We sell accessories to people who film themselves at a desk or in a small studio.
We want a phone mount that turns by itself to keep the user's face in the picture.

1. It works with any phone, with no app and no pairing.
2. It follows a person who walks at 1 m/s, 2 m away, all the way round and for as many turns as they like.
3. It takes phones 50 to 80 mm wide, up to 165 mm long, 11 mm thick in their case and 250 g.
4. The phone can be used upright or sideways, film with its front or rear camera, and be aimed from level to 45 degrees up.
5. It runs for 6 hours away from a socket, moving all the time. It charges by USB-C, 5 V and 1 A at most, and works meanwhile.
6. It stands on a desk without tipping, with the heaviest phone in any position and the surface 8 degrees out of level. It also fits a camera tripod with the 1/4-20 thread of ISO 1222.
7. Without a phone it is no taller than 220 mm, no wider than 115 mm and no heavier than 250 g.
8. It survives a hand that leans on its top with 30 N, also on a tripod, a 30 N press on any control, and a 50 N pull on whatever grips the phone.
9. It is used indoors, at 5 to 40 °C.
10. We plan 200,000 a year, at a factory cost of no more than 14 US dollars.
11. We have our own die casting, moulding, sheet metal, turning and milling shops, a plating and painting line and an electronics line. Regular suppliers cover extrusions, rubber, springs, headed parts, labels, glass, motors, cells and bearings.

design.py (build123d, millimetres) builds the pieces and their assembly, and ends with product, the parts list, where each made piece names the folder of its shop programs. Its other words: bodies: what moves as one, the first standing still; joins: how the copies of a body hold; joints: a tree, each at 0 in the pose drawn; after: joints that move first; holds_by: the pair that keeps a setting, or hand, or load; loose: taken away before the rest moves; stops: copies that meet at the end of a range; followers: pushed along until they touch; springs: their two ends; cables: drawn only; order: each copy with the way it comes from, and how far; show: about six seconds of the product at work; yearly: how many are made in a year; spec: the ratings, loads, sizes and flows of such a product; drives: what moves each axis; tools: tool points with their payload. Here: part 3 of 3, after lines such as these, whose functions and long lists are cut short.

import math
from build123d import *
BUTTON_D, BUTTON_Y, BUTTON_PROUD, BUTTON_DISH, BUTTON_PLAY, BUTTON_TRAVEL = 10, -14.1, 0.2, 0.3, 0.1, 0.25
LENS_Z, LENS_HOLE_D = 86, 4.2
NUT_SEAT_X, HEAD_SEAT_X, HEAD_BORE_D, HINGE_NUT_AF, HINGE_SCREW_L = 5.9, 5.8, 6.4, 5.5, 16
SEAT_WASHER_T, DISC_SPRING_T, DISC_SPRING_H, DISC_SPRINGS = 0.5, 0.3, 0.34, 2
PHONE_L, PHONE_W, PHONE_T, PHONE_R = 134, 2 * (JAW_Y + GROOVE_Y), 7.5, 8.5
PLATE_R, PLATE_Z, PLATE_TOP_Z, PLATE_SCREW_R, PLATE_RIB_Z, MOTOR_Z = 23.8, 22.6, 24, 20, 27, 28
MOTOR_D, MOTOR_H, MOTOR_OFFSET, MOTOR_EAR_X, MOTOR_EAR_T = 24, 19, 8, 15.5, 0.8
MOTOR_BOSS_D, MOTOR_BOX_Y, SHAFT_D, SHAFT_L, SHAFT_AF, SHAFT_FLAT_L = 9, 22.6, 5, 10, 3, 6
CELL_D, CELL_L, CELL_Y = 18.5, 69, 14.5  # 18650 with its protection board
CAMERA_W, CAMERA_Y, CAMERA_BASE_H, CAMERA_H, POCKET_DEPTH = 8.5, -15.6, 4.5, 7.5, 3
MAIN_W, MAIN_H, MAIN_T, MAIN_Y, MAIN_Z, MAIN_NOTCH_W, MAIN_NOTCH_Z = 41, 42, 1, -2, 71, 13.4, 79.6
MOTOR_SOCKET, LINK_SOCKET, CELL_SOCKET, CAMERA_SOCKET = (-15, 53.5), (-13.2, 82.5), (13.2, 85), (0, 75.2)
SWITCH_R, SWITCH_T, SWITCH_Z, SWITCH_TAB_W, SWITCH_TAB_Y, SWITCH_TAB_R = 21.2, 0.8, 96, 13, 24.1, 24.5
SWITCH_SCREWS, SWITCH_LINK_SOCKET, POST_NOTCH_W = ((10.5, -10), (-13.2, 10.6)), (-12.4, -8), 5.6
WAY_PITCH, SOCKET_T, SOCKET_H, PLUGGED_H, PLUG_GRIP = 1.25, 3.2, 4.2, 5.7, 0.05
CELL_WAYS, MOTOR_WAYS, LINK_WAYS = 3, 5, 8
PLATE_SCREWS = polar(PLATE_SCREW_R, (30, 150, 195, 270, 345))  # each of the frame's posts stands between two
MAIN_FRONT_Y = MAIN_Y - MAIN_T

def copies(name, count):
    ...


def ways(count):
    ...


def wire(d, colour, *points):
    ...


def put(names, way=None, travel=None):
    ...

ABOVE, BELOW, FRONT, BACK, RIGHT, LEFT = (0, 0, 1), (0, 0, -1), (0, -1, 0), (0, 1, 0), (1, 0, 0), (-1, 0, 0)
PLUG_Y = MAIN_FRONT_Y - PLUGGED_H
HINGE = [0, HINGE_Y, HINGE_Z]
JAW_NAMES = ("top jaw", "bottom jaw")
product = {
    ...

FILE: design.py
    # Rails: VBUS 5 V 1 A from the USB-C socket, through a 1.5 A fuse, to the charger on the switch board; VBAT 3.7 V from the cell; VSYS from either,
    #   0.51 A peak, for motor and regulators; 3.3 V, 0.17 A mean and 0.2 peak with the radio off, feeds 2.8 V and 1.2 V. Everything electric turns with the body.
    # On the cell: motor 0.185 A + logic 0.17 A = 1.3 W, 6.2 hours of panning without a pause. On USB at most: motor 0.31 + logic 0.2 + charger 0.44 = 0.95 A.
    # Motor: four phases of 0.12 A (0.155 at the 4.65 V that USB gives), in half steps, dead at rest, each on a MOSFET of the main board; five wires.
    # Camera: processor's video port, 24-way flexible cable. Cell: plus, minus and thermistor to the main board.
    # Link, eight wires, none over 0.51 A: ground, VSYS, VBAT, second ground, thermistor, power key, reset, status light.
    # A long press on the button drops the power latch, and the motor's phases go dead. There is no brake, encoder or fan.
    "cables": [
        *[wire(0.8, colour, ((x, 1.3 - MOTOR_BOX_Y, MOTOR_Z + MOTOR_H - 1), ABOVE), ((x - 1.2, 2.4 - MOTOR_BOX_Y, 51.5 + x / 2), (-0.5, 0.4, 0.75)),
               ((MOTOR_SOCKET[0] + x + 6, -16.5 + x * 0.6, MOTOR_SOCKET[1] + x / 2 + 0.6), (-0.95, 0.3, 0)), ((MOTOR_SOCKET[0] + x, PLUG_Y, MOTOR_SOCKET[1]), BACK))
          for x, colour in zip(ways(MOTOR_WAYS), ("blue", "pink", "yellow", "orange", "red"))],
        *[wire(0.9, colour, ((CELL_D / 2, CELL_Y, CELL_SOCKET[1] + z), RIGHT), ((CELL_SOCKET[0], CELL_Y + 1.2, CELL_SOCKET[1] + z), RIGHT),
               ((CELL_SOCKET[0] + 3, CELL_Y - 2, CELL_SOCKET[1] + z), FRONT), ((CELL_SOCKET[0], MAIN_Y + PLUGGED_H, CELL_SOCKET[1] + z), FRONT))
          for z, colour in zip(ways(CELL_WAYS), ("red", "white", "black"))],
        *[wire(0.7, colour, ((SWITCH_LINK_SOCKET[0] + x, SWITCH_LINK_SOCKET[1], SWITCH_Z - PLUGGED_H), BELOW), ((SWITCH_LINK_SOCKET[0] + 0.8 * x, -12.2, 86.6), FRONT),
               *[((SWITCH_LINK_SOCKET[0] + 0.7 * x, y, z), way) for y, z, way in ((-15.6, 82.6, BELOW), (-15.6, 64, BELOW), (-13.5, 61.9, BACK), (-11.4, 64, ABOVE))],
               ((LINK_SOCKET[0] + x, -11.4, LINK_SOCKET[1] - 2.7), ABOVE), ((LINK_SOCKET[0] + x, PLUG_Y, LINK_SOCKET[1]), BACK))
          for x, colour in zip(ways(LINK_WAYS), ("black", "red", "orange", "black", "white", "yellow", "green", "blue"))],
        wire(0.3, "#c8862c", ((0, CAMERA_Y - 1, LENS_Z - CAMERA_W / 2), BELOW), ((0, CAMERA_Y + 3, CAMERA_SOCKET[1]), BACK), ((0, MAIN_FRONT_Y - 2, CAMERA_SOCKET[1]), BACK)),
    ],
    "order": [
        put("Lower shell-1"),
        put(["Bearing outer ring-1", "Bearing inner ring-1"], ABOVE, 50),
        {"group": "cell", "steps": [put("Cell-1"), put("Cell tape-1", FRONT, 5), put("Cell pad-1", ABOVE, 5)]},
        {"group": "main board", "steps": [put("Main board-1"), put(["Motor socket-1", "Link socket-1", "Camera socket-1"], FRONT, 10), put("Cell socket-1", BACK, 10)]},
        {"group": "chassis", "steps": [
            put("Motor plate-1"), put(["Motor-1", "Motor wire cover-1", "Motor shaft-1"], ABOVE, 20), put(copies("Motor screw", 2), ABOVE, 25), put("Drive hub-1", BELOW, 12),
            put("Frame-1", ABOVE, 25), put(copies("Frame screw", 2), BELOW, 15), put("@main board", FRONT, 25), put(copies("Main board screw", 2), FRONT, 20),
            put(["Camera-1", "Camera lens-1"], FRONT, 10), put("@cell", BACK, 25),
            put("Motor plug-1", FRONT, 10), put("Cell plug-1", BACK, 20)]},
        put("@chassis", ABOVE, 50),
        put(copies("Plate screw", len(PLATE_SCREWS)), BELOW, 15),
        {"group": "base disc", "steps": [put("Tripod nut-1"), put("Base disc-1", ABOVE, 10)]},
        put("@base disc", BELOW, 15), put(copies("Hub screw", 3), BELOW, 10), put("Base pad-1", BELOW, 5),
        put("Chrome ring-1", ABOVE, 45),
        {"group": "switch board", "steps": [put("Switch board-1"), put("USB socket-1", ABOVE, 10), put(["Power switch-1", "Switch plunger-1"], ABOVE, 10), put("Link socket-2", BELOW, 10), put("Link plug-2", BELOW, 10)]},
        {"group": "upper shell", "steps": [
            put("Upper shell-1"), put("Friction washer-1", RIGHT, 10), put("Friction washer-2", LEFT, 10), put("Lens surround-1", FRONT, 10), put("Bezel-1", FRONT, 10),
            {"put": ["Light pipe-1"], "path": [[0, 4, 0], [0, 0, -40]]}, {"put": ["Charge light pipe-1"], "path": [[0, -4, 0], [0, 0, -40]]},
            {"put": ["@switch board"], "path": [[0, -1.7, 0], [0, 0, -40]]}, put(copies("Switch board screw", 2), BELOW, 35)]},
        put("Link plug-1", FRONT, 10),  # the link's free end, while the upper shell is held above on the cable's slack
        put("@upper shell", ABOVE, 45), put(copies("Top screw", 2), ABOVE, 15),
        put("Button-1", ABOVE, 10), put("Arm cover-1", FRONT, 50), put("Top inlay-1", ABOVE, 10),
        {"group": "clamp", "steps": [
            put("Clamp body-1"), put(["Jaw spring-1", "Jaw spring-2"], BELOW, 45), put(["Guide rod-1", "Guide rod-2"], BELOW, 60),
            put(["Jaw spring-3", "Jaw spring-4"], ABOVE, 45), put(["Guide rod-3", "Guide rod-4"], ABOVE, 60),
            put("Jaw-1", ABOVE, 10), put("Jaw-2", BELOW, 10),  # each is pressed on against two pins that reach through the other
            put("Swivel-1", BACK, 10), put("Shim-1", FRONT, 10), put("Wave washer-1", FRONT, 10), put("Keeper-1", FRONT, 10), put("Swivel screw-1", FRONT, 15),
            put(copies("Click ball", 2), FRONT, 12), put(copies("Click spring", 2), FRONT, 12),
            put("Clamp cover-1", FRONT, 20), put(copies("Cover screw", 4), FRONT, 20), put("Back pad-1", FRONT, 20), put("Jaw pad-1", BELOW, 9), put("Jaw pad-2", ABOVE, 9),
            put("Hinge nut-1", RIGHT, 10)]},
        # Springs and washer are stacked on the upright screw, where its locking patch keeps them
        {"group": "hinge screw", "steps": [put("Hinge screw-1"), *[put(disc, RIGHT, HINGE_SCREW_L + 2) for disc in [*copies("Disc spring", DISC_SPRINGS)[::-1], "Seat washer-1"]]]},
        put("@clamp", FRONT, 30), put("@hinge screw", LEFT, 25), put("Hinge cap-1", RIGHT, 5), put("Hinge cap-2", LEFT, 5),
        {"group": "foot", "steps": [put("Foot stud-1"), put("Foot-1", BELOW, 10), put("Foot weight-1", BELOW, 5), put("Foot pad-1", BELOW, 5)]},
        put("@foot", BELOW, 10),
        put(["Phone-1", "Phone screen-1"], RIGHT, PHONE_L),
    ],
    "show": [
        {"move": dict.fromkeys(JAW_NAMES, 7), "seconds": 0.4}, {"move": dict.fromkeys(JAW_NAMES, 0), "seconds": 0.3},
        {"move": {"button": BUTTON_TRAVEL}, "seconds": 0.3}, {"move": {"button": 0}, "light": True, "seconds": 0.3},
        {"move": {"pan": -45}, "seconds": 1.2}, {"move": {"pan": 40}, "seconds": 2.1}, {"move": {"tilt": 35}, "seconds": 0.6}, {"move": {"roll": 90}, "seconds": 0.8},
        {"move": {"pan": 0}, "seconds": 1}, {"move": {"roll": 0}, "seconds": 0.6}, {"move": {"tilt": 150}, "seconds": 0.9}, {"move": {"tilt": 0}, "seconds": 0.9},
    ],
    "spec": {"grams": 245, "volts": 3.7, "watts": 1.3, "run_hours": 6, "mates": [["Tripod nut-1", "1/4-20"]],
             # A hand that leans on the arm's top (on a tripod, 4.5 N m at the bearing), a hard press on the button, and a jaw pulled against its stop
             "loads": [{"on": "Upper shell-1", "newtons": 30, "way": list(BACK), "at": HINGE}, {"joint": "button", "newtons": 30}, {"joint": "top jaw", "newtons": 50}]},
}
